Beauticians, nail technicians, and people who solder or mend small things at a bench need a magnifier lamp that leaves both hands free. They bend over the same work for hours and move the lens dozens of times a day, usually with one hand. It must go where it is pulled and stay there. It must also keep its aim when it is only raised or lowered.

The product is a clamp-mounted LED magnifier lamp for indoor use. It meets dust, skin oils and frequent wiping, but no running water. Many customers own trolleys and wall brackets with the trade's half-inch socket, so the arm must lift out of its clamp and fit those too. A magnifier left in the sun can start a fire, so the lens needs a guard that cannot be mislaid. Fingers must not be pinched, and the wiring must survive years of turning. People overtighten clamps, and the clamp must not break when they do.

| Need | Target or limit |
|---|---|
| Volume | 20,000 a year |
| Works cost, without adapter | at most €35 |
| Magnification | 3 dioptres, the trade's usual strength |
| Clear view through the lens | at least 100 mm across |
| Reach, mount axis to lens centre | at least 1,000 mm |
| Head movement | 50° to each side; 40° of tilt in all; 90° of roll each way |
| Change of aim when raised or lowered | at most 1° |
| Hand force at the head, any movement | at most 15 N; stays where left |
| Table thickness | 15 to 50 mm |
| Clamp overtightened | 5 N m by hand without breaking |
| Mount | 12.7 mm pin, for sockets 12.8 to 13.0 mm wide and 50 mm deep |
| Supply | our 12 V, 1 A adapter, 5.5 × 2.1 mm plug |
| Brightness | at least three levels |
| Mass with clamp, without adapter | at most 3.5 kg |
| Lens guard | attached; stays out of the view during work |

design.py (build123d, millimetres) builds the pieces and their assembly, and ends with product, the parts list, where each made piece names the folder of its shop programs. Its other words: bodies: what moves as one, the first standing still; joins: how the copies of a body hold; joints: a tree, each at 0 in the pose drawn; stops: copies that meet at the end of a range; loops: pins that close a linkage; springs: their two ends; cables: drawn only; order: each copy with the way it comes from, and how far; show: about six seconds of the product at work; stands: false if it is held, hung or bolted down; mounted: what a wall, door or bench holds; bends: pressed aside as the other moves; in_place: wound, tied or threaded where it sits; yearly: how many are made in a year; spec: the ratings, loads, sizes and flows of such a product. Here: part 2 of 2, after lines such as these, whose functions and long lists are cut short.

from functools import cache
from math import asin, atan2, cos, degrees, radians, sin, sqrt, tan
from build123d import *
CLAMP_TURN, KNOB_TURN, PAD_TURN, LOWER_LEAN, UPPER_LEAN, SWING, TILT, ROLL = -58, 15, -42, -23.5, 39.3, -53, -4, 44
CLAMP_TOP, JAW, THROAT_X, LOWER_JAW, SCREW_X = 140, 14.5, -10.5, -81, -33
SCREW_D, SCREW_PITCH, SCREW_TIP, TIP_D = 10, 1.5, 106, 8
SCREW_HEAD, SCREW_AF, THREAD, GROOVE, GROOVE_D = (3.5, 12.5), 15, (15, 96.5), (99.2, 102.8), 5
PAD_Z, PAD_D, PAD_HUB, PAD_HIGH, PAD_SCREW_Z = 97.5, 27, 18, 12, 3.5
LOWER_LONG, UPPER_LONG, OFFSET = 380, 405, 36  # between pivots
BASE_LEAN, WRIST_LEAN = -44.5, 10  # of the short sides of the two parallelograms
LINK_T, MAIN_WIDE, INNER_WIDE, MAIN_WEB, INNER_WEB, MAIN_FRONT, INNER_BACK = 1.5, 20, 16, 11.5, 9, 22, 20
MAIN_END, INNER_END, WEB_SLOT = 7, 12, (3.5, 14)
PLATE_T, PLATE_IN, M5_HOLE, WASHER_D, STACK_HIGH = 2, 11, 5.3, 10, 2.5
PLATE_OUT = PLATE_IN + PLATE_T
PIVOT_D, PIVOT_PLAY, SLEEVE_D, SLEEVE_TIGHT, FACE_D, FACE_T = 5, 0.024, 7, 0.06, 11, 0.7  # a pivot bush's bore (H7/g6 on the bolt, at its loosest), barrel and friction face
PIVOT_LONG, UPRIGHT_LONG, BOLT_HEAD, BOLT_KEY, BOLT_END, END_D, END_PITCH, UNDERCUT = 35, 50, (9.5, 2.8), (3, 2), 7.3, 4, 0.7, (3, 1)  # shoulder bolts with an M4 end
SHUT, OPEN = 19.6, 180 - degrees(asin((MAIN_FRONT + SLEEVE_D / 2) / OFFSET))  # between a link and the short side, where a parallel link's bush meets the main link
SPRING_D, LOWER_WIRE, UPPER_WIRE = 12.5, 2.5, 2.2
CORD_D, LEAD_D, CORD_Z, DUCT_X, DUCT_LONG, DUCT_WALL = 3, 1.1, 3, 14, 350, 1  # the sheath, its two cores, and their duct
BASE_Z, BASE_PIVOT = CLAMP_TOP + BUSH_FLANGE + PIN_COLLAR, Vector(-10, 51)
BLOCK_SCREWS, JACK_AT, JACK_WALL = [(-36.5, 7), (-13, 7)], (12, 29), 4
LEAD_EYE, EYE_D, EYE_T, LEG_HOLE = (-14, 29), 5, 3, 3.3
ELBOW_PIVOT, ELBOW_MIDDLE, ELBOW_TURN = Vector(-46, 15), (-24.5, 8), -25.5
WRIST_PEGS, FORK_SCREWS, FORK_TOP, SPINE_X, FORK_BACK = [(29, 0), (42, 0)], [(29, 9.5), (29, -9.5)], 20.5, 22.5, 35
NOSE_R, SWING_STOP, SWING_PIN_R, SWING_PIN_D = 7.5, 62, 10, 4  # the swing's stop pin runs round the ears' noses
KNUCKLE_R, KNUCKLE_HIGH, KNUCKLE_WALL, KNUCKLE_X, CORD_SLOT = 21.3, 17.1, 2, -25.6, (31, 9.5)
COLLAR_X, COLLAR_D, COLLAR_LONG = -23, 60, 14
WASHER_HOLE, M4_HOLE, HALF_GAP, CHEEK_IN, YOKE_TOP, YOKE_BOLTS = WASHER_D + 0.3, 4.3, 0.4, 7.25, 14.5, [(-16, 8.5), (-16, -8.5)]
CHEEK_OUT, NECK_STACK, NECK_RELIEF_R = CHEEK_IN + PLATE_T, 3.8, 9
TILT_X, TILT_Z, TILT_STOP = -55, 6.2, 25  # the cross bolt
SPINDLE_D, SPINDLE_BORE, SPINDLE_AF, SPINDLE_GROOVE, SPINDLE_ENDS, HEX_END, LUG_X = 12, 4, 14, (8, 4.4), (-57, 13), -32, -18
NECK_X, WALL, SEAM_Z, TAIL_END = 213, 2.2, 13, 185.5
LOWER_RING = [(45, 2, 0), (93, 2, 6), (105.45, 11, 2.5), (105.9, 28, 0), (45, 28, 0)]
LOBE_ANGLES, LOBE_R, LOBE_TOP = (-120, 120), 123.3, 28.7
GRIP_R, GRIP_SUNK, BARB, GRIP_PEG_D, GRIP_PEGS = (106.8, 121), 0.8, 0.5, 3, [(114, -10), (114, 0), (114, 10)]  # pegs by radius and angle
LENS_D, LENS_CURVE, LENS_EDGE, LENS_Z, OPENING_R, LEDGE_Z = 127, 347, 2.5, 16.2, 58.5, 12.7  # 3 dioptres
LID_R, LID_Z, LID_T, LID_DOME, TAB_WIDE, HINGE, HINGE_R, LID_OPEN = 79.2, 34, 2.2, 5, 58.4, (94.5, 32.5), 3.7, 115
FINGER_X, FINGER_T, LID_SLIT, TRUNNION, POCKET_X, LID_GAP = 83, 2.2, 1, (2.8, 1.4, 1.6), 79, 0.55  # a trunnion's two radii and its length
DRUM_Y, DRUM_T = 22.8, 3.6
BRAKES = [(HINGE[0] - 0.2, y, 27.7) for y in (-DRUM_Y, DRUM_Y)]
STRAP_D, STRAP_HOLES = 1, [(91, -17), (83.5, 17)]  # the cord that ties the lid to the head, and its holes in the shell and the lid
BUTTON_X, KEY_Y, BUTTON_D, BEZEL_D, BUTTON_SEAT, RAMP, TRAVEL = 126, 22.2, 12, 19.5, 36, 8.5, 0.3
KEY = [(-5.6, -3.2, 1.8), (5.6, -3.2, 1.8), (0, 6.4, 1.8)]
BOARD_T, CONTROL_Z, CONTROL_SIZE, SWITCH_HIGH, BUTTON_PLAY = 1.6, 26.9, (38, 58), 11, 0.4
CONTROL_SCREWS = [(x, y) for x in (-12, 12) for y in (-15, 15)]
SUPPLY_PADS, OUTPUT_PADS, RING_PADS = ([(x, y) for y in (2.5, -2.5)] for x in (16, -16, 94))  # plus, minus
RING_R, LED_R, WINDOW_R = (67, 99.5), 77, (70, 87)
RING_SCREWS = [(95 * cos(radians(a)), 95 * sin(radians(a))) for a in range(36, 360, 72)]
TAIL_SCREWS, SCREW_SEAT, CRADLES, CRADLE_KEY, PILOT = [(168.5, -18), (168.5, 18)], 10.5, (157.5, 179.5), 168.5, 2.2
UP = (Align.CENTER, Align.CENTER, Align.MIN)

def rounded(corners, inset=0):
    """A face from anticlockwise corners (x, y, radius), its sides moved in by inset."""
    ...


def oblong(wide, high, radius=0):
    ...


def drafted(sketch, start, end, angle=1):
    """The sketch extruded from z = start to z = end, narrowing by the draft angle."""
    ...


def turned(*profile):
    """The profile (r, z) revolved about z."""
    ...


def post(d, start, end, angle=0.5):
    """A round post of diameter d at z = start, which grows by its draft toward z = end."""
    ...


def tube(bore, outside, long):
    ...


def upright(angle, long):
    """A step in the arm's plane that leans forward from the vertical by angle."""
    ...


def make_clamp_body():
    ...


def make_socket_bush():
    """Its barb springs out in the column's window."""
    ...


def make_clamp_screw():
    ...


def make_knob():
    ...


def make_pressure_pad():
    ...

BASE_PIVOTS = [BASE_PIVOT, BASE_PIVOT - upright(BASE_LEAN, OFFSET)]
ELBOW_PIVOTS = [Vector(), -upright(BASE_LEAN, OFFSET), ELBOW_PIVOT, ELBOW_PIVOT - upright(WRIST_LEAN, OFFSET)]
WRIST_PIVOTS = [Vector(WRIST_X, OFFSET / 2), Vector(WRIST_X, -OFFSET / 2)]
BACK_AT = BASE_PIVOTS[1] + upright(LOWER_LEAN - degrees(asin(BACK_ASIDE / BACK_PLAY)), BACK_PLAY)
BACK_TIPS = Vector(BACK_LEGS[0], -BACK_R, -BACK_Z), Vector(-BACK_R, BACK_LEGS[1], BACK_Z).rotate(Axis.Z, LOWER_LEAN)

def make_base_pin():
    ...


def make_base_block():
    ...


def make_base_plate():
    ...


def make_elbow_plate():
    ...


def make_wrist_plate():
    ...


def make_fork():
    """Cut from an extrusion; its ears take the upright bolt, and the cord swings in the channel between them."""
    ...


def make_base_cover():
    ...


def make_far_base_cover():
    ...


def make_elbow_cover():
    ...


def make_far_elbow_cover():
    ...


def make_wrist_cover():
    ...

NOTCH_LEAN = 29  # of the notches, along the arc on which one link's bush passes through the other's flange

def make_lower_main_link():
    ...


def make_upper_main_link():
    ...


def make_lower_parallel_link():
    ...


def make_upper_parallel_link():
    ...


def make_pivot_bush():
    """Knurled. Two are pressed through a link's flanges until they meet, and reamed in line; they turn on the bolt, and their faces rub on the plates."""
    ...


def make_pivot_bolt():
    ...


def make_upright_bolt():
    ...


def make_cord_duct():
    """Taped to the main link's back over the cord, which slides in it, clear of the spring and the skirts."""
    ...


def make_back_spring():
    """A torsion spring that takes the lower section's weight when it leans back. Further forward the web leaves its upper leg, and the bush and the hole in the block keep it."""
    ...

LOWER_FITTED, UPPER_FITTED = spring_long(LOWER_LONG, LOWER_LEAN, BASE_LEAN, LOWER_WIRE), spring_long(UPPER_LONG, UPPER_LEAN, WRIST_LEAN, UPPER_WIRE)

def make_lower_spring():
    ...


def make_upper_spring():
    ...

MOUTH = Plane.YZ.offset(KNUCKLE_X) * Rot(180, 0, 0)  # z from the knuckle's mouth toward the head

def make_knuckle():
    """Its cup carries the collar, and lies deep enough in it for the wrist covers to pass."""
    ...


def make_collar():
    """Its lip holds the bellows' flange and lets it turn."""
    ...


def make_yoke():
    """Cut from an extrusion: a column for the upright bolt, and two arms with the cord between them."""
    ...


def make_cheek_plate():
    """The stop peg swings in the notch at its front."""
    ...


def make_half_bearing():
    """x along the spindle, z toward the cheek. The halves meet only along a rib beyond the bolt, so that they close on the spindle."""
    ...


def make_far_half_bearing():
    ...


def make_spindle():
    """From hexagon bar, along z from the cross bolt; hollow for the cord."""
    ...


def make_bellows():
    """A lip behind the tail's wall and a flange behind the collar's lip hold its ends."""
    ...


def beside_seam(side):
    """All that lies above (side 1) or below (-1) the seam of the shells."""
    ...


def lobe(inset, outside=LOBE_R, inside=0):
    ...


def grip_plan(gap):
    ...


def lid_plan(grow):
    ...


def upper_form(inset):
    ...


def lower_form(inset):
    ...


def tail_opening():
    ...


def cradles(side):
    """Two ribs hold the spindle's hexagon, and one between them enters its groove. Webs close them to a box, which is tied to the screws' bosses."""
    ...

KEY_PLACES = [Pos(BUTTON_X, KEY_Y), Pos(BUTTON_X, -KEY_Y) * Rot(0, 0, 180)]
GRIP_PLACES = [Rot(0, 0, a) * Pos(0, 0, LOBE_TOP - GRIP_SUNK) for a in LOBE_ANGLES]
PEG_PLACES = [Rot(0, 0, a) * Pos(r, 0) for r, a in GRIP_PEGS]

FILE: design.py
def button_holes():
    return [Pos(BUTTON_X, 0) * post(BEZEL_D + 0.15, BUTTON_SEAT + 10, BUTTON_SEAT - 1), *[place * drafted(rounded(KEY, -0.27), BUTTON_SEAT - 1, 46) for place in KEY_PLACES]]


def lens_face(r):
    """Height of the lens's face above its middle plane."""
    return LENS_EDGE / 2 + sqrt(LENS_CURVE**2 - r**2) - sqrt(LENS_CURVE**2 - (LENS_D / 2) ** 2)

def make_upper_shell():
    bosses = [(p, SEAM_Z + BOARD_T, 31.5) for p in RING_SCREWS] + [(p, SEAM_Z, 26) for p in TAIL_SCREWS]
    bosses += [((BUTTON_X + x, y), CONTROL_Z + BOARD_T, 37.3 + (x > 0) * 3) for x, y in CONTROL_SCREWS]
    with BuildPart() as hollow:  # less bosses, button guides and cradles
        add([upper_form(WALL), beside_seam(-1)])
        add([*[Pos(*p) * post(5.8, foot, 45) for p, foot, _ in bosses], *[place * drafted(rounded(KEY, -2), 46, BUTTON_SEAT) for place in KEY_PLACES],
             Pos(BUTTON_X, 0) * post(BEZEL_D + 3.4, BUTTON_SEAT, 46, 1), cradles(1)], mode=Mode.SUBTRACT)
    with BuildPart() as shell:
        add(upper_form(0))
        add(hollow.part, mode=Mode.SUBTRACT)
        Hole(OPENING_R, 50)
        add(turned((OPENING_R, LENS_Z + lens_face(OPENING_R)), (61, LENS_Z + lens_face(61)), (61.1, 22), (OPENING_R, 20.5)))  # bears on the lens
        add([Pos(*p) * post(PILOT, end, foot, 0.55) for p, foot, end in bosses], mode=Mode.SUBTRACT)
        add([*button_holes(), tail_opening()], mode=Mode.SUBTRACT)
        with Locations(*GRIP_PLACES):
            add(Solid.extrude(grip_plan(0.1).face(), (0, 0, 2)), mode=Mode.SUBTRACT)
            with Locations(*PEG_PLACES):
                Hole(GRIP_PEG_D / 2, 4)
        add(trunnion_seats(), mode=Mode.SUBTRACT)
        with Locations(*BRAKES):  # seats for the rubber pads that brake the lid
            add(post(5.2, 0, 1.5, 0), mode=Mode.SUBTRACT)
        with Locations(STRAP_HOLES[0]):
            Hole(STRAP_D / 2 + 0.2)
    return shell.part


TRUNNION_PLACES = [Pos(HINGE[0], 0, HINGE[1]) * Rot(0, 0, turn) * Plane.XZ.offset(TAB_WIDE / 2).location for turn in (0, 180)]


def trunnion_seats():
    """Conical, and open downward for the core."""
    root, tip, long = TRUNNION
    arches = [Pos(0, 0, z) * rounded([(-r - 0.2, -8.5, 0), (r + 0.2, -8.5, 0), (r + 0.05, r + 0.05, r), (-r - 0.05, r + 0.05, r)]).wire() for r, z in ((root, 0), (tip, long), (tip, 4.2))]
    return [place * Solid.make_loft(arches, ruled=True) for place in TRUNNION_PLACES]


def make_lower_shell():
    screws = RING_SCREWS + TAIL_SCREWS
    with BuildPart() as fittings:
        add([Pos(*p) * post(9.2, SEAM_Z, -35) for p in screws])
        add(cradles(-1))
        for start, arc in ((42, 50), (148, 64), (268, 50)):  # lips that find the upper shell
            with BuildSketch(Plane.XZ.rotated((0, 0, start))):
                Polygon((101.5, 5), (103.6, 5), (103.6, SEAM_Z - 0.5), (103.05, SEAM_Z - 0.5), (102.95, SEAM_Z + 2), (101.7, SEAM_Z + 2), align=None)
            revolve(axis=Axis.Z, revolution_arc=arc)
    with BuildPart() as hollow:
        add([lower_form(WALL), beside_seam(1)])
        add(fittings.part, mode=Mode.SUBTRACT)
    with BuildPart() as shell:
        add([lower_form(0), *[Rot(0, 0, a) * drafted(lobe(0.1), SEAM_Z + 1, SEAM_Z - WALL, 3) for a in LOBE_ANGLES]])
        add(hollow.part, mode=Mode.SUBTRACT)
        Hole(65, 50)
        rim = LENS_D / 2 + 0.3
        add(turned((rim + 0.4, 2), (rim + 2.6, 2), (rim + 2.2, LENS_Z), (rim + 0.1, LENS_Z), (rim, LEDGE_Z), (OPENING_R, LEDGE_Z), (OPENING_R, LEDGE_Z - WALL), (rim + 0.2, LEDGE_Z - WALL)))
        with BuildSketch():  # five windows for the light
            Circle(WINDOW_R[1])
            Circle(WINDOW_R[0], mode=Mode.SUBTRACT)
            with PolarLocations(LED_R, len(RING_SCREWS), 36):
                Rectangle(30, 5, mode=Mode.SUBTRACT)
        extrude(amount=6, mode=Mode.SUBTRACT)
        with PolarLocations(LED_R + 1, len(RING_SCREWS), 36):  # ribs under the spokes that carry the lens
            add(drafted(oblong(25, 5, 1), LOWER_RING[0][1], 0.2, 5))
        with Locations(*screws):
            add([post(6, SCREW_SEAT, -35), post(3.2, SCREW_SEAT, SEAM_Z, 0)], mode=Mode.SUBTRACT)
        add(tail_opening(), mode=Mode.SUBTRACT)
    return shell.part


def make_grip():
    (inner, outer), top, r, skin = GRIP_R, GRIP_SUNK + 0.3, GRIP_PEG_D / 2, 1.2 * WALL - GRIP_SUNK
    ribs = [(inner + (outer - inner) * (k + f) / 3, top + high) for k in range(3) for f, high in ((0.1, 0), (0.3, 0.8), (0.7, 0.8), (0.9, 0))]
    with BuildPart() as grip:
        add(turned((inner - 1, 0), (inner - 1, top), *ribs, (outer + 1, top), (outer + 1, 0)))
        add(Solid.extrude(grip_plan(0).face(), (0, 0, 3)), mode=Mode.INTERSECT)
        with Locations(*PEG_PLACES):  # barbed pegs, pulled through the shell
            add(turned((0, 0), (r, 0), (r, -skin), (r + BARB, -skin), (r + BARB, -skin - 0.4), (r - 0.5, -skin - 2), (0, -skin - 2)))
    return grip.part


def make_lid():
    rim = LID_R - 4
    sphere = (rim**2 + LID_DOME**2) / (2 * LID_DOME)
    with BuildPart() as dome:
        with BuildSketch(Plane.XZ):
            with BuildLine():
                Polyline((0, LID_DOME), (0, 0), (rim, 0))
                RadiusArc((0, LID_DOME), (rim, 0), sphere)
            make_face()
        revolve(axis=Axis.Z)
    with BuildPart() as lid:
        with BuildSketch(Plane.XY.offset(LID_Z)):
            add(lid_plan(0))
        extrude(amount=LID_T)
        add(Pos(0, 0, LID_Z + LID_T) * dome.part)
        add(Pos(0, 0, LID_Z) * dome.part, mode=Mode.SUBTRACT)
        for y, thick in ((TAB_WIDE / 2 - FINGER_T / 2, FINGER_T), (DRUM_Y, DRUM_T)):  # fingers, and drums for the brakes
            with Locations((POCKET_X + 11.5, y), (POCKET_X + 11.5, -y)):
                add(drafted(oblong(20, thick), LID_Z, LID_Z - 6, 0.6))
        add(drafted(Pos(POCKET_X + 2.3, 0) * oblong(1.6, TAB_WIDE), LID_Z, LID_Z - 6, 0.6))  # ties their roots
        with BuildSketch(Plane.XZ):
            with Locations(HINGE):
                Circle(HINGE_R)
            Polygon((-100, HINGE[1] - HINGE_R + 0.5), (HINGE[0], HINGE[1] - HINGE_R + 0.5), (HINGE[0], 50), (-100, 50), align=None)
        extrude(amount=100, both=True, mode=Mode.INTERSECT)
        with Locations(*[(FINGER_X + 10, side * (TAB_WIDE / 2 - FINGER_T - LID_SLIT / 2)) for side in (-1, 1)]):  # free the fingers
            add(drafted(oblong(20, LID_SLIT, 0.45), LID_Z, LID_Z + LID_T, -1), mode=Mode.SUBTRACT)
        with Locations(STRAP_HOLES[1]):
            Hole(STRAP_D / 2 + 0.2)
        root, tip, long = TRUNNION  # they snap into the shell, and cam out unharmed at a push of about 5 N on the open lid
        add([place * turned((0, -0.5), (root, -0.5), (root, 0), (tip, long), (0, long)) for place in TRUNNION_PLACES])
    return lid.part


def make_diffuser():
    """A shallow trough between the floor of the lower shell and the LED ring."""
    inner, outer, floor = RING_R[0] + 0.2, 89.8, LOWER_RING[0][1] + WALL
    return turned((inner + 0.2, floor), (outer - 0.2, floor), (outer, SEAM_Z), (outer - 1.4, SEAM_Z), (outer - 1.7, floor + 1.9),
                  (inner + 1.7, floor + 1.9), (inner + 1.4, SEAM_Z), (inner, SEAM_Z))


def board(outline, screws):
    with BuildPart() as part:
        with BuildSketch():
            add(outline)
            with Locations(*screws):
                Circle(1.6, mode=Mode.SUBTRACT)
        extrude(amount=BOARD_T)
    return part.part


def make_led_ring():
    return board(Circle(RING_R[1]) - Circle(RING_R[0]), RING_SCREWS)


def make_control_board():
    return board(RectangleRounded(*CONTROL_SIZE, 2), CONTROL_SCREWS)


PLUNGER_TOP = CONTROL_Z + BOARD_T + SWITCH_HIGH - BUTTON_SEAT  # the buttons have z = 0 on their seat


def make_bezel():
    r, bore = BEZEL_D / 2, BUTTON_D / 2 + 0.2
    with BuildPart() as bezel:
        add(turned((bore + 0.1, 0), (8.4, 0), (8.45, -1.4), (r + 1.4, -1.4), (r + 1.4, 0), (r + 0.055, 0), (r - 0.032, 10), (bore - 0.05, 10)))
        split(bisect_by=Plane((0, 0, 6.1), z_dir=(-sin(radians(RAMP)), 0, cos(radians(RAMP)))), keep=Keep.BOTTOM)
        fillet(bezel.faces().sort_by(Axis.Z)[-1].outer_wire().edges(), 0.6)
    return bezel.part


def make_power_button():
    r, flange = BUTTON_D / 2, -BUTTON_PLAY
    with BuildPart() as button:
        add(turned((0, PLUNGER_TOP), (1.5, PLUNGER_TOP), (1.55, 5.8), (r - 1.6, 5.8), (r - 1.45, flange - 1.2), (r + 1.6, flange - 1.2), (r + 1.6, flange),
                   (r + 0.05, flange), (r - 0.08, 7.4), (0, 7.4)))
        fillet(button.edges().filter_by(GeomType.CIRCLE).sort_by(Axis.Z)[-1], 1.5)
    return button.part


def make_dimmer_key():
    with BuildPart() as key:
        add(drafted(rounded(KEY), -BUTTON_PLAY, 6.2))
        fillet(key.faces().sort_by(Axis.Z)[-1].edges(), 1)
        with BuildSketch(Plane.XY.offset(-BUTTON_PLAY)):
            add(rounded(KEY, -1.2))
        extrude(amount=-1.2)
        add(post(4.1, PLUNGER_TOP, -2, 1), mode=Mode.SUBTRACT)
    return key.part


# ---- Bought parts

def make_lens():
    r = LENS_D / 2
    with BuildPart() as lens:
        with BuildSketch(Plane.XZ):
            with BuildLine():
                for side in (1, -1):
                    Spline(*[(r * k / 6, side * lens_face(r * k / 6)) for k in range(7)])
                for x in (0, r):
                    Line((x, lens_face(x)), (x, -lens_face(x)))
            make_face()
        revolve(axis=Axis.Z)
    return lens.part

def screw(d, long, head, high, top, point=0.6):
    """top: the width of the head's flat; point: the length of the tip's chamfer."""
    with BuildPart() as part:
        add(turned((0, -long), (max(d / 2 - point, 0.3), -long), (d / 2, point - long), (d / 2, 0), (head / 2, 0), (head / 2, 0.4 * high), (top / 2, high), (0, high)))
        with Locations((0, 0, high)):
            for turn in (0, 90):
                Box(0.5 * head, 0.12 * head, high, rotation=(0, 0, turn), mode=Mode.SUBTRACT)
    return part.part


def nut(d, flats, steel, high=0):
    """high: the top of its nylon insert."""
    with BuildPart() as part:
        with BuildSketch():
            RegularPolygon(flats / 2, 6, major_radius=False)
        extrude(amount=steel)
        if high:
            add(turned((0, steel), (0.47 * flats, steel), (0.4 * flats, high), (0, high)))
        Hole(d / 2)
    return part.part


def make_supply_socket():
    return turned((0, -13), (3.25, -13), (3.25, -8), (4, -8), (4, 0), (5, 0), (5, 2), (2.85, 2), (2.85, -7), (1, -7), (1, 0.5), (0, 0.5))


def make_grommet():
    bore, waist, lip, wall = CORD_D / 2, EYE_D / 2, EYE_D / 2 + 0.8, EYE_T / 2
    return turned((bore, -wall - 1.2), (lip, -wall - 1.2), (lip, -wall), (waist, -wall), (waist, wall), (lip, wall), (lip, wall + 1.2), (bore, wall + 1.2))


def make_cable_tie():
    """Drawn tight round the cord, its tail cut off."""
    with BuildPart() as tie:
        add(tube(CORD_D, CORD_D + 2, 2.5))
        with Locations((CORD_D / 2 + 2, 0)):
            Box(3.5, 4, 2.5, align=UP)
    return tie.part


def make_switch():
    """Tactile switch 6 x 6 x 11."""
    with BuildPart() as body:
        Box(6, 6, 3.5, align=UP)
        with Locations((0, 0, 3.5)):
            Hole(1.8, 1.5 + TRAVEL)
    return body.part


def make_switch_plunger():
    return post(3.5, 2, SWITCH_HIGH, 0)


# ---- Places

SIDE = Plane.XZ.location  # x to the right, y up, z toward the viewer
CLAMP = Pos(0, 0, CLAMP_TOP) * Rot(0, 0, CLAMP_TURN)
SCREW = CLAMP * Pos(SCREW_X, 0, -CLAMP_TOP) * Rot(0, 0, KNOB_TURN)
PAD_AT = SCREW * Pos(0, 0, PAD_Z) * Rot(0, 0, PAD_TURN)
BASE = Pos(0, 0, BASE_Z) * SIDE
ELBOW = BASE * Pos(BASE_PIVOT + upright(LOWER_LEAN, LOWER_LONG))

WRIST = ELBOW * Pos(ELBOW_PIVOT + upright(UPPER_LEAN, UPPER_LONG)) * Rot(0, 0, WRIST_LEAN) * Pos(-WRIST_PIVOTS[0])
LOWER_MAIN, LOWER_INNER = (BASE * Pos(p) * Rot(0, 0, 90 + LOWER_LEAN) for p in BASE_PIVOTS)
UPPER_MAIN, UPPER_INNER = (ELBOW * Pos(p) * Rot(0, 0, 90 + UPPER_LEAN) for p in ELBOW_PIVOTS[2:])
FORK = WRIST * Rot(-90, 0, 0)
KNUCKLE = FORK * Rot(0, 0, SWING)
CROSS_BOLT = KNUCKLE * Pos(TILT_X, 0, TILT_Z) * SIDE
BEARING = KNUCKLE * Pos(TILT_X, 0, TILT_Z) * Rot(0, TILT, 0) * Pos(0, 0, -TILT_Z)
HEAD = BEARING * Rot(ROLL, 0, 0) * Pos(-NECK_X, 0)
ALONG_X, FLIP = Plane.YZ.location, Rot(180, 0, 0)
SPINDLE = HEAD * Pos(NECK_X, 0) * ALONG_X
CONTROL = HEAD * Pos(BUTTON_X, 0, CONTROL_Z)
PIVOTS = [frame * Pos(p) for frame, points in ((BASE, BASE_PIVOTS), (ELBOW, ELBOW_PIVOTS), (WRIST, WRIST_PIVOTS)) for p in points]  # main, parallel, main, ...
NECK_BOLTS = [KNUCKLE * SIDE * Pos(*p) for p in YOKE_BOLTS]
EYES = [BASE * Pos(*LEAD_EYE) * ALONG_X, WRIST * Pos(FORK_BACK - EYE_T / 2, 0) * ALONG_X]
TIES = [EYES[0] * Pos(0, 0, EYE_T / 2 + 1.2), SPINDLE * Pos(0, 0, SPINDLE_ENDS[0] - 2.5)]  # they take the pull off the cord's solder joints
SIDES = [Location(), FLIP]
SWITCHES = [CONTROL * Pos(0, y, BOARD_T) for y in (0, KEY_Y, -KEY_Y)]


def spring_place(pivot, anchor, wire):
    way = (anchor.position - pivot.position).normalized()
    return Plane(pivot.position - way * (SLEEVE_D + wire) / 2, x_dir=way.cross(Axis.Y.direction), z_dir=way).location


SPRINGS = [spring_place(*each) for each in zip(PIVOTS[::4], PIVOTS[3::4], (LOWER_WIRE, UPPER_WIRE))]

if __name__ == "__main__":
    base_plate, elbow_plate, wrist_plate, wrist_cover = make_base_plate(), make_elbow_plate(), make_wrist_plate(), make_wrist_cover()
    bush, bolt, duct, grip, key, grommet = make_pivot_bush(), make_pivot_bolt(), make_cord_duct(), make_grip(), make_dimmer_key(), make_grommet()
    lock_nut, neck_bolt, thick_washer, stack = nut(END_D, 7, 3.2, 5), screw(4, 25, 7.6, 2.2, 3.6, 0.5), tube(5.3, WASHER_D, 3), tube(5.2, 15, STACK_HIGH)
    cheek, tie, switch, plunger = make_cheek_plate(), make_cable_tie(), make_switch(), make_switch_plunger()
    block_screw, fork_screw, brake = screw(5, 12, 9.5, 2.75, 4.5), screw(4, 10, 7.6, 2.2, 3.6, 0.5), turned((0, 0), (2.5, 0), (2.1, -1.5), (0, -1.5))
    shell_screw, board_screw = screw(2.9, 13, 5.5, 2.4, 3.6, 2.3), screw(2.9, 9.5, 5.5, 2.4, 3.6, 2.3)
    assembly = Compound(children=[
        CLAMP * make_clamp_body(),  # Clamp body-1
        CLAMP * make_socket_bush(),  # Socket bush-1
        SCREW * make_clamp_screw(),  # Clamp screw-1
        SCREW * make_knob(),  # Knob-1
        PAD_AT * make_pressure_pad(),  # Pressure pad-1
        PAD_AT * Pos(PAD_HUB / 2, 0, PAD_SCREW_Z) * ALONG_X * screw(3, 6, 5.6, 2.4, 3.2, 0.36),  # Pad screw-1
        Pos(0, 0, BASE_Z) * make_base_pin(),  # Base pin-1
        BASE * make_base_block(),  # Base block-1
        BASE * Pos(*JACK_AT) * ALONG_X * make_supply_socket(),  # Supply socket-1
        BASE * Pos(*JACK_AT) * ALONG_X * FLIP * Pos(0, 0, JACK_WALL) * Rot(0, 0, 90) * nut(8, 13, 4),  # Socket nut-1
        *[place * grommet for place in EYES],  # Grommet
        *[place * tie for place in TIES],  # Cable tie
        *[BASE * Pos(0, 0, z) * base_plate for z in (PLATE_IN, -PLATE_OUT)],  # Base plate
        *[ELBOW * Pos(0, 0, z) * elbow_plate for z in (PLATE_IN, -PLATE_OUT)],  # Elbow plate
        *[WRIST * Pos(0, 0, z) * wrist_plate for z in (PLATE_IN, -PLATE_OUT)],  # Wrist plate
        WRIST * make_fork(),  # Fork-1
        *[BASE * Pos(*p) * side * Pos(0, 0, PLATE_OUT) * block_screw for side in SIDES for p in BLOCK_SCREWS],  # Block screw
        *[WRIST * Pos(*p) * side * Pos(0, 0, PLATE_OUT) * fork_screw for side in SIDES for p in FORK_SCREWS],  # Fork screw
        BASE * make_base_cover(),  # Base cover-1
        BASE * make_far_base_cover(),  # Far base cover-1
        ELBOW * make_elbow_cover(),  # Elbow cover-1
        ELBOW * make_far_elbow_cover(),  # Far elbow cover-1
        *[WRIST * side * wrist_cover for side in SIDES],  # Wrist cover
        LOWER_MAIN * make_lower_main_link(),  # Lower main link-1
        LOWER_INNER * make_lower_parallel_link(),  # Lower parallel link-1
        UPPER_MAIN * make_upper_main_link(),  # Upper main link-1
        UPPER_INNER * make_upper_parallel_link(),  # Upper parallel link-1
        SPRINGS[0] * make_lower_spring(),  # Lower spring-1
        SPRINGS[1] * make_upper_spring(),  # Upper spring-1
        BASE * Pos(BACK_AT) * make_back_spring(),  # Back spring-1
        *[link * Pos(DUCT_X + DUCT_LONG / 2, LINK_T - MAIN_WEB) * Rot(0, 90, 0) * duct for link in (LOWER_MAIN, UPPER_MAIN)],  # Cord duct
        *[place * side * bush for place in PIVOTS for side in SIDES],  # Pivot bush
        *[place * Pos(0, 0, PLATE_OUT + STACK_HIGH) * bolt for place in PIVOTS],  # Pivot bolt
        *[place * Pos(0, 0, PLATE_OUT) * stack for place in PIVOTS],  # Disc spring
        *[place * FLIP * Pos(0, 0, PLATE_OUT) * lock_nut for place in PIVOTS],  # Lock nut
        *[KNUCKLE * side * Pos(0, 0, YOKE_TOP) * thick_washer for side in SIDES],  # Thick washer
        FORK * Pos(0, 0, FORK_TOP + STACK_HIGH) * make_upright_bolt(),  # Upright bolt-1
        FORK * Pos(0, 0, FORK_TOP) * stack,  # Disc spring-9
        FORK * FLIP * Pos(0, 0, FORK_TOP) * lock_nut,  # Lock nut-9
        KNUCKLE * make_knuckle(),  # Knuckle-1
        KNUCKLE * SIDE * make_yoke(),  # Yoke-1
        KNUCKLE * Pos(-SWING_PIN_R, 0, -20) * tube(2.4, SWING_PIN_D, 40),  # Swing pin-1
        *[KNUCKLE * SIDE * Pos(0, 0, z) * cheek for z in (CHEEK_IN, -CHEEK_OUT)],  # Cheek plate
        KNUCKLE * Pos(COLLAR_X - KNUCKLE_X, 0) * MOUTH * make_collar(),  # Collar-1
        *[place * Pos(0, 0, CHEEK_OUT) * neck_bolt for place in NECK_BOLTS],  # Neck bolt
        CROSS_BOLT * Pos(0, 0, CHEEK_OUT + NECK_STACK) * screw(4, 30, 7.6, 2.2, 3.6, 0.5),  # Cross bolt-1
        CROSS_BOLT * Pos(0, 0, CHEEK_OUT) * tube(4.2, 12, NECK_STACK),  # Neck disc spring-1
        CROSS_BOLT * FLIP * Pos(0, 0, CHEEK_OUT) * tube(4.3, 12, 1),  # Neck washer-1
        *[place * FLIP * Pos(0, 0, CHEEK_OUT) * lock_nut for place in (*NECK_BOLTS, CROSS_BOLT * Pos(0, 0, -1))],  # Neck nut
        BEARING * SIDE * make_half_bearing(),  # Half bearing-1
        BEARING * SIDE * make_far_half_bearing(),  # Far half bearing-1
        SPINDLE * make_spindle(),  # Spindle-1
        SPINDLE * Pos(0, -SPINDLE_D / 2, LUG_X) * SIDE * screw(3, 4, 5.5, 3, 5.5, 0.36),  # Stop screw-1
        HEAD * ALONG_X * make_bellows(),  # Bellows-1
        HEAD * make_upper_shell(),  # Upper shell-1
        HEAD * make_lower_shell(),  # Lower shell-1
        *[HEAD * Pos(*p, SCREW_SEAT) * FLIP * shell_screw for p in RING_SCREWS + TAIL_SCREWS],  # Shell screw
        *[HEAD * place * grip for place in GRIP_PLACES],  # Grip
        HEAD * Pos(0, 0, LENS_Z) * make_lens(),  # Lens-1
        HEAD * Pos(0, 0, LEDGE_Z + 1) * Torus(62.25, 1.5),  # Lens cushion-1
        HEAD * make_diffuser(),  # Diffuser-1
        HEAD * Pos(0, 0, SEAM_Z + BOARD_T) * FLIP * make_led_ring(),  # LED ring-1
        HEAD * make_lid(),  # Lid-1
        *[HEAD * Pos(*p) * FLIP * brake for p in BRAKES],  # Lid brake
        CONTROL * make_control_board(),  # Control board-1
        *[CONTROL * Pos(*p) * FLIP * board_screw for p in CONTROL_SCREWS],  # Board screw
        *[place * switch for place in SWITCHES],  # Switch
        *[place * plunger for place in SWITCHES],  # Switch plunger
        HEAD * Pos(BUTTON_X, 0, BUTTON_SEAT) * make_bezel(),  # Bezel-1
        HEAD * Pos(BUTTON_X, 0, BUTTON_SEAT) * make_power_button(),  # Power button-1
        *[HEAD * Pos(0, 0, BUTTON_SEAT) * place * key for place in KEY_PLACES],  # Dimmer key
    ])


# ---- How it holds together and works

def at(place, *point):
    return list((place * Pos(*point)).position) if point else list(place.position)


def way(place, *direction):
    return list(Vector(at(place, *direction)) - place.position)


def copies(name, *numbers):
    return [f"{name}-{n}" for n in numbers]


def made(material, finish, *names, **more):
    return {name: {"folder": name.lower().replace(" ", "_"), "material": material, "finish": finish, **more} for name in names}


def bolt_thread(long):
    return [{"male": True, "d": END_D, "pitch": END_PITCH, "from": [0, 0, -long], "to": [0, 0, BOLT_END - UNDERCUT[1] - long]}]


def hinge(name, on, place, axis=(0, 0, 1), **more):
    return {"name": name, "type": "hinge", "on": on, "moves": name, "at": at(place), "axis": way(place, *axis), **more}


def put(names, place, *direction, travel=60):
    return {"put": names, "from": way(place, *direction), "travel": travel}


def route(names, place, *moves):
    return {"put": names, "path": [way(place, *move) for move in moves]}


def bolted(*numbers):
    return [put(copies(name, *numbers), SIDE, 0, 0, side) for name, side in (("Disc spring", 1), ("Pivot bolt", 1), ("Lock nut", -1))]


def pivot_parts(*numbers):
    """What sits on these pivot bolts and stands still with the plates."""
    return [copy for name in ("Pivot bolt", "Disc spring", "Lock nut") for copy in copies(name, *numbers)]


def both_sides(near, far):
    return [put([near], SIDE, 0, 0, 1), put([far], SIDE, 0, 0, -1)]


def bushes(*pivots):
    return [f"Pivot bush-{2 * n + k}" for n in pivots for k in (-1, 0)]


def section(name, main, inner, n, *more):
    """The nth arm section. The parallel link is bushed before it is nested, while an anvil reaches its flanges.

    The spring lies slack until both ends are bolted; then a puller draws the far hook over its bush through the open end.
    """
    def pressed(*pivots):
        return [put(bushes(*pivots)[k::2], main, 0, 0, side) for k, side in enumerate((1, -1))]

    return [{"group": f"{name} parallel", "steps": [{"put": [f"{name} parallel link-1"]}, put([f"{name} spring-1"], inner, 0, -1, 0), *more, *pressed(4 * n - 2, 4 * n)]},
            {"group": name, "steps": [{"put": [f"{name} main link-1"]}, put([f"Cord duct-{n}"], main, 0, 1, 0), *pressed(4 * n - 1),
                                      put([f"@{name} parallel"], inner, *upright(-NOTCH_LEAN, 1)), *pressed(4 * n - 3)]}]


def cord(aside):
    """From the block's eye, behind each main pivot with a slack loop at each joint, through fork, yoke and spindle into the head."""
    def link(body, place, long):
        return [(body, place, (x, LINK_T + CORD_D / 2 + 0.1 - MAIN_WEB, aside - CORD_Z), (1, 0, 0)) for x in (-MAIN_END, DUCT_X, DUCT_X + DUCT_LONG, long + MAIN_END)]

    def loop(body, place, *rows):
        return [(body, place, (x, y, aside), (*heading, 0)) for x, y, *heading in rows]

    eye_x, eye_y = LEAD_EYE
    stations = [*loop("base", BASE, (eye_x + 6, eye_y, -1, 0), (eye_x - 3, eye_y, -1, 0), (-23, 36, 0, 1), (-15, 41, 1, -0.2)), *link("lower", LOWER_MAIN, LOWER_LONG),
                *loop("elbow", ELBOW, (0, 12, -1, -0.3), (-12, -2, -0.5, -1), (-22, -10, -1, 0), (-30, 0, 0, 1)), *link("upper", UPPER_MAIN, UPPER_LONG),
                *loop("wrist", WRIST, (43, 25, -1, -1.5), (42, 12, 0.4, -1), (43, 4, -0.5, -1), (FORK_BACK + 1, 0, -1, 0), (FORK_BACK - EYE_T - 1, 0, -1, 0)),
                *loop("swing", KNUCKLE, (16.5, -2, -0.1, -1), (4, -14, -1, 0), (-8.3, -7, -1, 1.2), (-13, -4, -1, 0.3), (-24, 0, -1, 0)),  # the long way round the yoke, with slack for swing and tilt
                *loop("roll", HEAD, *[(NECK_X + x, 0, -1, 0) for x in (SPINDLE_ENDS[1], SPINDLE_ENDS[0] - 1, SPINDLE_ENDS[0] - 6)])]
    return [[body, at(place, *point), way(place, *direction)] for body, place, point, direction in stations]


def lead(sign):
    """One core, from the socket through the cord's sheath to the control board."""
    return [["base", at(BASE, JACK_AT[0] - 13, JACK_AT[1], 1.5 * sign), way(BASE, -1, 0, 0)], *cord(LEAD_D / 2 * sign),
            ["roll", at(CONTROL, *SUPPLY_PADS[sign < 0], 0), way(HEAD, 0, 0, 1)]]


def ring_lead(sign):
    return [["roll", at(CONTROL, *OUTPUT_PADS[sign < 0], 0), way(HEAD, 0, 0, -1)], ["roll", at(HEAD, *RING_PADS[sign < 0], SEAM_Z + BOARD_T), way(HEAD, 0, 0, -1)]]


def strap():
    """From a knot under the floor of the hinge's pocket to one on the lid, with enough slack for the open lid."""
    (x, y), (lid_x, lid_y) = STRAP_HOLES
    stations = [("roll", x, y, LID_Z - 8.5), ("roll", x, y, LID_Z - 5.2), ("lid", lid_x, lid_y, LID_Z - 0.2), ("lid", lid_x, lid_y, LID_Z + LID_T + 1)]
    return [[body, at(HEAD, *point), way(HEAD, 0, 0, 1)] for body, *point in stations]


LOWER_RANGE, UPPER_RANGE = ([end - lean for end in (SHUT, OPEN)] for lean in (LOWER_LEAN - BASE_LEAN, UPPER_LEAN - WRIST_LEAN))
SWING_RANGE, TILT_RANGE, ROLL_RANGE = ([-end - pose, end - pose] for end, pose in ((SWING_STOP, SWING), (TILT_STOP, TILT), (117, ROLL)))
SCREW_RANGE = [rise * 360 / SCREW_PITCH for rise in (CLAMP_TOP + LOWER_JAW - PAD_Z, CLAMP_TOP - JAW - PAD_Z - PAD_HIGH)]
WHITE, PAINT, DARK, ZINC = "#ececf0 plastic", "#ececf0 paint", "#38383a plastic", "zinc steel"
BUTTONS = {"power": "Power button-1", "brighter": "Dimmer key-1", "dimmer": "Dimmer key-2"}

product = {
    "name": "Clamp-mounted LED magnifier lamp",
    "yearly": 20000,
    "pieces": {
        **made("aluminium A380", PAINT, "Clamp body", threads=[{"male": False, "d": SCREW_D, "pitch": SCREW_PITCH, "from": [SCREW_X, 0, LOWER_JAW], "to": [SCREW_X, 0, LOWER_JAW - 10]}]),
        **made("PA6", "black plastic", "Socket bush"),
        **made("cold-heading steel C10C", "brass", "Clamp screw", threads=[{"male": True, "d": SCREW_D, "pitch": SCREW_PITCH, "from": [0, 0, THREAD[1]], "to": [0, 0, THREAD[0]]}]),
        **made("cold-heading steel C10C", "brass", "Pressure pad"),
        **made("bolt steel 23MnB4", ZINC, "Base pin"),
        **made("zinc", "zinc", "Base block"),
        **made("structural steel S355", ZINC, "Base plate", "Elbow plate", "Wrist plate", "Cheek plate"),  # the pivot holes are reamed after plating
        **made("aluminium 6061-T6", "aluminium", "Fork", "Yoke"),
        **made("aluminium 5052-H32", PAINT, "Lower main link", "Upper main link"),  # the lower one has the warning against leaning on the arm printed on its back

        **made("structural steel S355", PAINT, "Lower parallel link", "Upper parallel link"),  # the cold-forming grade S355MC, which bends to a radius of one thickness along the strip
        **made("spring steel", "blackened steel", "Lower spring", "Upper spring", "Back spring"),
        **made("brass C260", "brass", "Pivot bush"),
        **made("cold-heading steel C10C", "blackened steel", "Pivot bolt", threads=bolt_thread(PIVOT_LONG)),  # zinc would spoil the ground fit
        **made("cold-heading steel C10C", "blackened steel", "Upright bolt", threads=bolt_thread(UPRIGHT_LONG)),
        **made("PVC", WHITE, "Cord duct"),
        **made("ABS", WHITE, "Knob", "Base cover", "Far base cover", "Elbow cover", "Far elbow cover", "Wrist cover", "Knuckle", "Collar"),
        **made("PA6-GF30", "black plastic", "Half bearing", "Far half bearing"),
        **made("free-cutting steel 11SMnPb30", ZINC, "Spindle"),
        **made("TPE", "#6c6e6c rubber", "Bellows", flexible=True),
        **made("TPE", "#38383a rubber", "Grip"),
        **made("ABS V0", "#e0e0e6 plastic", "Upper shell", "Lower shell"),
        **made("PC", DARK, "Lid"),  # opaque, against the sun
        **made("PC", "clear", "Diffuser"),  # opal
        **made("PC", "#2f9e62 plastic", "Power button"),
        **made("ABS", DARK, "Bezel", "Dimmer key"),
        **made("FR4", "white plastic", "LED ring"),
        **made("FR4", "green plastic", "Control board"),  # its controller is programmed for on, off and four levels
        "Pad screw": {"bought": "ISO7045 M3x6"},  # with a locking patch, as are the block, fork and stop screws
        "Supply socket": {"bought": "JACK 5.5x2.1"},  # for a short-circuit-proof 12 V 1 A plug-in adapter
        "Socket nut": {"bought": "ISO4035 M8x1"},
        "Grommet": {"bought": "grommet, bore 3, for a 5 hole in a 3 mm wall", "material": "rubber", "finish": "black rubber"},
        "Cable tie": {"bought": "cable tie 2.5 x 100", "material": "PA6", "finish": "black plastic"},
        "Block screw": {"bought": "ISO7380 M5x12"},
        "Fork screw": {"bought": "ISO7380 M4x10"},
        "Swing pin": {"bought": "slotted spring pin ISO 8752 4 x 40", "material": "spring steel", "finish": "blackened steel"},
        "Lock nut": {"bought": "ISO10511 M4"},
        # Each pack of disc springs is one ring at its fitted height: three in series press with 350 N, three nested pairs with 1200 N, as the nut sets them
        "Disc spring": {"bought": "3 disc springs DIN 2093 15 x 5.2 x 0.6", "material": "spring steel", "finish": "blackened steel"},
        "Neck disc spring": {"bought": "6 disc springs DIN 2093 12 x 4.2 x 0.6", "material": "spring steel", "finish": "blackened steel"},
        "Neck washer": {"bought": "large washer ISO 7093 M4", "material": "mild steel S235", "finish": ZINC},
        "Thick washer": {"bought": "washer 5.3 x 10 x 3, phenolic laminate", "material": "phenolic laminate", "finish": "brown plastic"},
        "Neck bolt": {"bought": "ISO7380 M4x25"},
        "Cross bolt": {"bought": "ISO7380 M4x30"},

        "Neck nut": {"bought": "ISO10511 M4"},
        "Stop screw": {"bought": "ISO4762 M3x4"},
        "Shell screw": {"bought": "TAPPING 2.9x13"},
        "Board screw": {"bought": "TAPPING 2.9x9.5"},
        "Lid brake": {"bought": "FOOT 5x1.5"},
        "Lens": {"bought": "biconvex lens 127 mm, 3 dioptres", "material": "glass", "finish": "clear", "grams": 265},
        "Lens cushion": {"bought": "silicone sponge cord ring 121.5 x 3", "material": "foam", "finish": "grey rubber"},
        **{name: {"bought": "tactile switch 6 x 6 x 11, 12 V 50 mA, 1.6 N", "finish": "black plastic", "grams": 0.2} for name in ("Switch", "Switch plunger")},
    },
    "bodies": {
        "clamp": ["Clamp body-1", "Socket bush-1"],
        "screw": ["Clamp screw-1", "Knob-1"],
        "pad": ["Pressure pad-1", "Pad screw-1"],
        "base": ["Base pin-1", "Base block-1", "Supply socket-1", "Socket nut-1", "Grommet-1", "Cable tie-1", "Base cover-1", "Far base cover-1",
                 *copies("Base plate", 1, 2), *copies("Block screw", 1, 2, 3, 4), *pivot_parts(1, 2), "Back spring-1"],
        "lower": ["Lower main link-1", "Cord duct-1", *bushes(1, 3)],
        "lower parallel": ["Lower parallel link-1", "Lower spring-1", *bushes(2, 4)],
        "elbow": ["Elbow cover-1", "Far elbow cover-1", *copies("Elbow plate", 1, 2), *pivot_parts(3, 4, 5, 6)],
        "upper": ["Upper main link-1", "Cord duct-2", *bushes(5, 7)],
        "upper parallel": ["Upper parallel link-1", "Upper spring-1", *bushes(6, 8)],
        "wrist": ["Fork-1", "Grommet-2", *copies("Fork screw", 1, 2, 3, 4), *copies("Wrist cover", 1, 2), *copies("Wrist plate", 1, 2), *pivot_parts(7, 8),
                  "Upright bolt-1", "Disc spring-9", "Lock nut-9"],
        "swing": ["Knuckle-1", "Yoke-1", "Swing pin-1", *copies("Cheek plate", 1, 2), "Collar-1", *copies("Neck bolt", 1, 2), *copies("Neck nut", 1, 2, 3),
                  "Cross bolt-1", "Neck disc spring-1", "Neck washer-1", *copies("Thick washer", 1, 2)],
        "tilt": ["Half bearing-1", "Far half bearing-1"],
        "roll": ["Upper shell-1", "Lower shell-1", "Spindle-1", "Stop screw-1", "Bellows-1", "Lens-1", "Lens cushion-1", "Diffuser-1", "LED ring-1", "Control board-1",
                 "Bezel-1", *copies("Grip", 1, 2), *copies("Shell screw", *range(1, 8)), *copies("Board screw", 1, 2, 3, 4), *copies("Switch", 1, 2, 3),
                 *copies("Lid brake", 1, 2), "Cable tie-2"],
        "lid": ["Lid-1"],
        **{name: [button, f"Switch plunger-{n}"] for n, (name, button) in enumerate(BUTTONS.items(), 1)},  # a button only lies on its plunger
    },
    "joins": [
        ["Socket bush-1", "Clamp body-1", "snap"], ["Knob-1", "Clamp screw-1", "overmould"],
        ["Base block-1", "Base pin-1", "overmould"],  # zinc, die-cast round the pin
        ["Base cover-1", "Base plate-1", "snap"], ["Far base cover-1", "Base plate-2", "snap"],
        ["Elbow cover-1", "Elbow plate-1", "snap"], ["Far elbow cover-1", "Elbow plate-2", "snap"],
        ["Wrist cover-1", "Wrist plate-1", "snap"], ["Wrist cover-2", "Wrist plate-2", "snap"],
        *[[bush, f"{link} link-1", "press"] for link, n in (("Lower main", 1), ("Lower parallel", 2), ("Upper main", 5), ("Upper parallel", 6)) for bush in bushes(n, n + 2)],
        ["Cord duct-1", "Lower main link-1", "glue"], ["Cord duct-2", "Upper main link-1", "glue"], ["Swing pin-1", "Yoke-1", "press"],
        ["Collar-1", "Knuckle-1", "glue"], ["Bezel-1", "Upper shell-1", "glue"], ["Lid-1", "Upper shell-1", "snap"],
        *[[brake, "Upper shell-1", "glue"] for brake in copies("Lid brake", 1, 2)],
        *[[grip, "Upper shell-1", "snap"] for grip in copies("Grip", 1, 2)],
        *[[switch, "Control board-1", "solder"] for switch in copies("Switch", 1, 2, 3)],
    ],
    "joints": [
        hinge("screw", "clamp", SCREW, type="screw", pitch=SCREW_PITCH, range=SCREW_RANGE),
        hinge("pad", "screw", PAD_AT),
        hinge("base", "clamp", CLAMP, lifts_off=True),
        hinge("lower", "base", PIVOTS[0], range=LOWER_RANGE, holds_by=["Pivot bush-1", "Base plate-1"]),
        hinge("lower parallel", "base", PIVOTS[1]),
        hinge("elbow", "lower", PIVOTS[2]),
        hinge("upper", "elbow", PIVOTS[4], range=UPPER_RANGE, holds_by=["Pivot bush-9", "Elbow plate-1"]),
        hinge("upper parallel", "elbow", PIVOTS[5]),
        hinge("wrist", "upper", PIVOTS[6]),
        hinge("swing", "wrist", FORK, range=SWING_RANGE, holds_by=["Thick washer-1", "Fork-1"]),
        hinge("tilt", "swing", CROSS_BOLT, (0, 0, -1), range=TILT_RANGE, holds_by=["Half bearing-1", "Cheek plate-1"]),
        hinge("roll", "tilt", SPINDLE, range=ROLL_RANGE, holds_by=["Spindle-1", "Half bearing-1"]),
        hinge("lid", "roll", HEAD * Pos(HINGE[0], 0, HINGE[1]), (0, 1, 0), range=[0, LID_OPEN + 1], holds_by=["Lid brake-1", "Lid-1"]),
        *[hinge(name, "roll", place, type="slide", range=[-TRAVEL, 0]) for name, place in zip(BUTTONS, SWITCHES)],
    ],
    "loops": [{"between": ["lower parallel", "elbow"], "at": at(PIVOTS[3]), "axis": [0, -1, 0]},
              {"between": ["upper parallel", "wrist"], "at": at(PIVOTS[7]), "axis": [0, -1, 0]}],
    "stops": [{"joint": joint, "at": end, "between": pair} for joint, ends, *pairs in [
        ("screw", SCREW_RANGE, ["Pressure pad-1", "Clamp body-1"], ["Pressure pad-1", "Clamp body-1"]),
        ("lower", LOWER_RANGE, ["Pivot bush-7", "Lower main link-1"], ["Pivot bush-3", "Lower main link-1"]),
        ("upper", UPPER_RANGE, ["Pivot bush-15", "Upper main link-1"], ["Pivot bush-11", "Upper main link-1"]),
        ("swing", SWING_RANGE, ["Swing pin-1", "Fork-1"], ["Swing pin-1", "Fork-1"]),
        ("tilt", TILT_RANGE, ["Half bearing-1", "Cheek plate-1"], ["Half bearing-1", "Cheek plate-1"]),
        ("roll", ROLL_RANGE, ["Stop screw-1", "Half bearing-1"], ["Stop screw-1", "Far half bearing-1"]),
        ("lid", [0, LID_OPEN + 1], ["Lid-1", "Upper shell-1"], ["Lid-1", "Upper shell-1"]),
    ] for end, pair in zip(ends, pairs)],
    "springs": [*[{"copy": f"{name.title()} spring-1", "from": [name, at(place)], "to": [f"{name} parallel", at(place, 0, 0, long)]}
                  for name, place, long in zip(("lower", "upper"), SPRINGS, (LOWER_FITTED, UPPER_FITTED))],
                {"copy": "Back spring-1", "from": ["base", at(BASE, BACK_AT + BACK_TIPS[0])], "to": ["lower parallel", at(BASE, BACK_AT + BACK_TIPS[1])]}],
    "bends": [["Bellows-1", other] for other in ("Collar-1", "Knuckle-1", *copies("Cheek plate", 1, 2))],
    "cables": [{"d": CORD_D, "finish": "black plastic", "through": cord(0)},
               {"d": STRAP_D, "finish": "black plastic", "through": strap()},  # the lid's strap, of nylon cord
               *[{"d": LEAD_D, "finish": f"{colour} plastic", "through": run(sign)} for run in (lead, ring_lead) for sign, colour in ((1, "red"), (-1, "black"))]],
    "order": [
        {"put": ["Clamp body-1"]}, put(["Socket bush-1"], CLAMP, 0, 0, 1),
        # Knob and base block are formed round their inserts, not put on, and the cord is threaded in as each joint is built
        {"group": "screw", "steps": [{"put": ["Clamp screw-1"]}, put(["Knob-1"], CLAMP, 0, 0, -1)]}, put(["@screw"], CLAMP, 0, 0, -1, travel=70),
        route(["Pressure pad-1"], CLAMP, (0, 0, 12), (-60, 0, 0)), route(["Pad screw-1"], PAD_AT, (8, 0, 0), (0, -50, 0)),
        {"group": "block", "steps": [{"put": ["Base pin-1"]}, put(["Base block-1"], CLAMP, 0, 0, 1), put(["Supply socket-1"], BASE, 1, 0, 0),
                                     route(["Socket nut-1"], BASE, (-12, 0, 0), (0, 40, 0)), put(["Grommet-1"], BASE, -1, 0, 0),
                                     {"put": ["Cable tie-1"], "in_place": "tied"}, put(["Base plate-2"], SIDE, 0, 0, -1), put(copies("Block screw", 3, 4), SIDE, 0, 0, -1)]},
        put(["@block"], CLAMP, 0, 0, 1),
        *section("Lower", LOWER_MAIN, LOWER_INNER, 1, put(["Back spring-1"], LOWER_INNER, -1, 0, 0)), put(["@Lower"], BASE, -1, 0, 0, travel=100),
        put(["Base plate-1"], SIDE, 0, 0, 1), put(copies("Block screw", 1, 2), SIDE, 0, 0, 1), *bolted(1, 2),
        put(["Elbow plate-2"], SIDE, 0, 0, -1), *section("Upper", UPPER_MAIN, UPPER_INNER, 2), put(["@Upper"], SIDE, 0, 0, 1),
        put(["Elbow plate-1"], SIDE, 0, 0, 1), *bolted(3, 4, 5, 6), *both_sides("Wrist plate-1", "Wrist plate-2"), *bolted(7, 8),
        put(["Fork-1"], WRIST, -1, 0, 0), put(["Grommet-2"], WRIST, -1, 0, 0),
        put(copies("Fork screw", 1, 2), SIDE, 0, 0, 1), put(copies("Fork screw", 3, 4), SIDE, 0, 0, -1),
        {"group": "knuckle", "steps": [
            {"put": ["Yoke-1"]}, put(["Cheek plate-1"], CROSS_BOLT, 0, 0, 1), put(["Cheek plate-2"], CROSS_BOLT, 0, 0, -1),
            put(copies("Neck bolt", 1, 2), CROSS_BOLT, 0, 0, 1), put(copies("Neck nut", 1, 2), CROSS_BOLT, 0, 0, -1),
            put(["Knuckle-1"], KNUCKLE, 1, 0, 0), put(["Swing pin-1", "Thick washer-1"], KNUCKLE, 0, 0, 1), put(["Thick washer-2"], KNUCKLE, 0, 0, -1)]},
        put(["@knuckle"], KNUCKLE, -1, 0, 0), put(["Disc spring-9"], FORK, 0, 0, 1), put(["Upright bolt-1"], FORK, 0, 0, 1), put(["Lock nut-9"], FORK, 0, 0, -1),
        *both_sides("Base cover-1", "Far base cover-1"), *both_sides("Elbow cover-1", "Far elbow cover-1"),
        put(["Wrist cover-1"], WRIST, 0, 0, 1), route(["Wrist cover-2"], WRIST, (0, 0, -4.2), (48, 0, -34), (0, 0, -40)),
        put(["Collar-1"], KNUCKLE, -1, 0, 0),
        {"group": "bearing", "steps": [{"put": ["Spindle-1"]}, put(["Stop screw-1"], SPINDLE, 0, -1, 0),
                                       put(["Half bearing-1"], BEARING, 0, -1, 0), put(["Far half bearing-1"], BEARING, 0, 1, 0)]},
        put(["@bearing"], KNUCKLE, -1, 0, 0), put(["Neck disc spring-1"], CROSS_BOLT, 0, 0, 1), put(["Cross bolt-1"], CROSS_BOLT, 0, 0, 1),
        put(["Neck washer-1"], CROSS_BOLT, 0, 0, -1), put(["Neck nut-3"], CROSS_BOLT, 0, 0, -1), put(["Bellows-1"], HEAD, -1, 0, 0, travel=100), {"put": ["Cable tie-2"], "in_place": "tied"},
        {"group": "switches", "steps": [{"put": ["Control board-1"]}, *[put([f"Switch-{n}", f"Switch plunger-{n}"], HEAD, 0, 0, 1) for n in (1, 2, 3)]]},
        {"group": "upper", "steps": [
            {"put": ["Upper shell-1"]}, put([*copies("Lid brake", 1, 2), *copies("Grip", 1, 2)], HEAD, 0, 0, 1), put(["Lid-1"], HEAD, 0, 0, 1),
            put(["Bezel-1", *copies("Dimmer key", 1, 2)], HEAD, 0, 0, -1), put(["Power button-1"], HEAD, 0, 0, -1),
            put(["@switches"], HEAD, 0, 0, -1), put(copies("Board screw", 1, 2, 3, 4), HEAD, 0, 0, -1)]},
        {"group": "lower", "steps": [{"put": ["Lower shell-1"]}, put(["Diffuser-1", "Lens cushion-1"], HEAD, 0, 0, 1), put(["LED ring-1", "Lens-1"], HEAD, 0, 0, 1)]},
        put(["@lower"], HEAD, 0, 0, -1), put(["@upper"], HEAD, 0, 0, 1), put(copies("Shell screw", *range(1, 8)), HEAD, 0, 0, -1),
    ],
    "show": [
        {"move": {"roll": -ROLL, "swing": -SWING}, "seconds": 1.2},
        {"move": {"lid": LID_OPEN}, "seconds": 1},
        {"move": {"power": -TRAVEL}, "seconds": 0.2},
        {"move": {"power": 0}, "light": True, "seconds": 0.4},
        {"move": {"lower": 40, "upper": 60, "tilt": WRIST_LEAN - TILT}, "seconds": 2},
        {"move": {"base": 25, "swing": 75}, "seconds": 1.2},
    ],
    "spec": {"volts": 12, "watts": 6.4, "grams": 3020},
    "stands": False,
    "mounted": ["Clamp body-1"],  # clamped to a table by its own screw
}
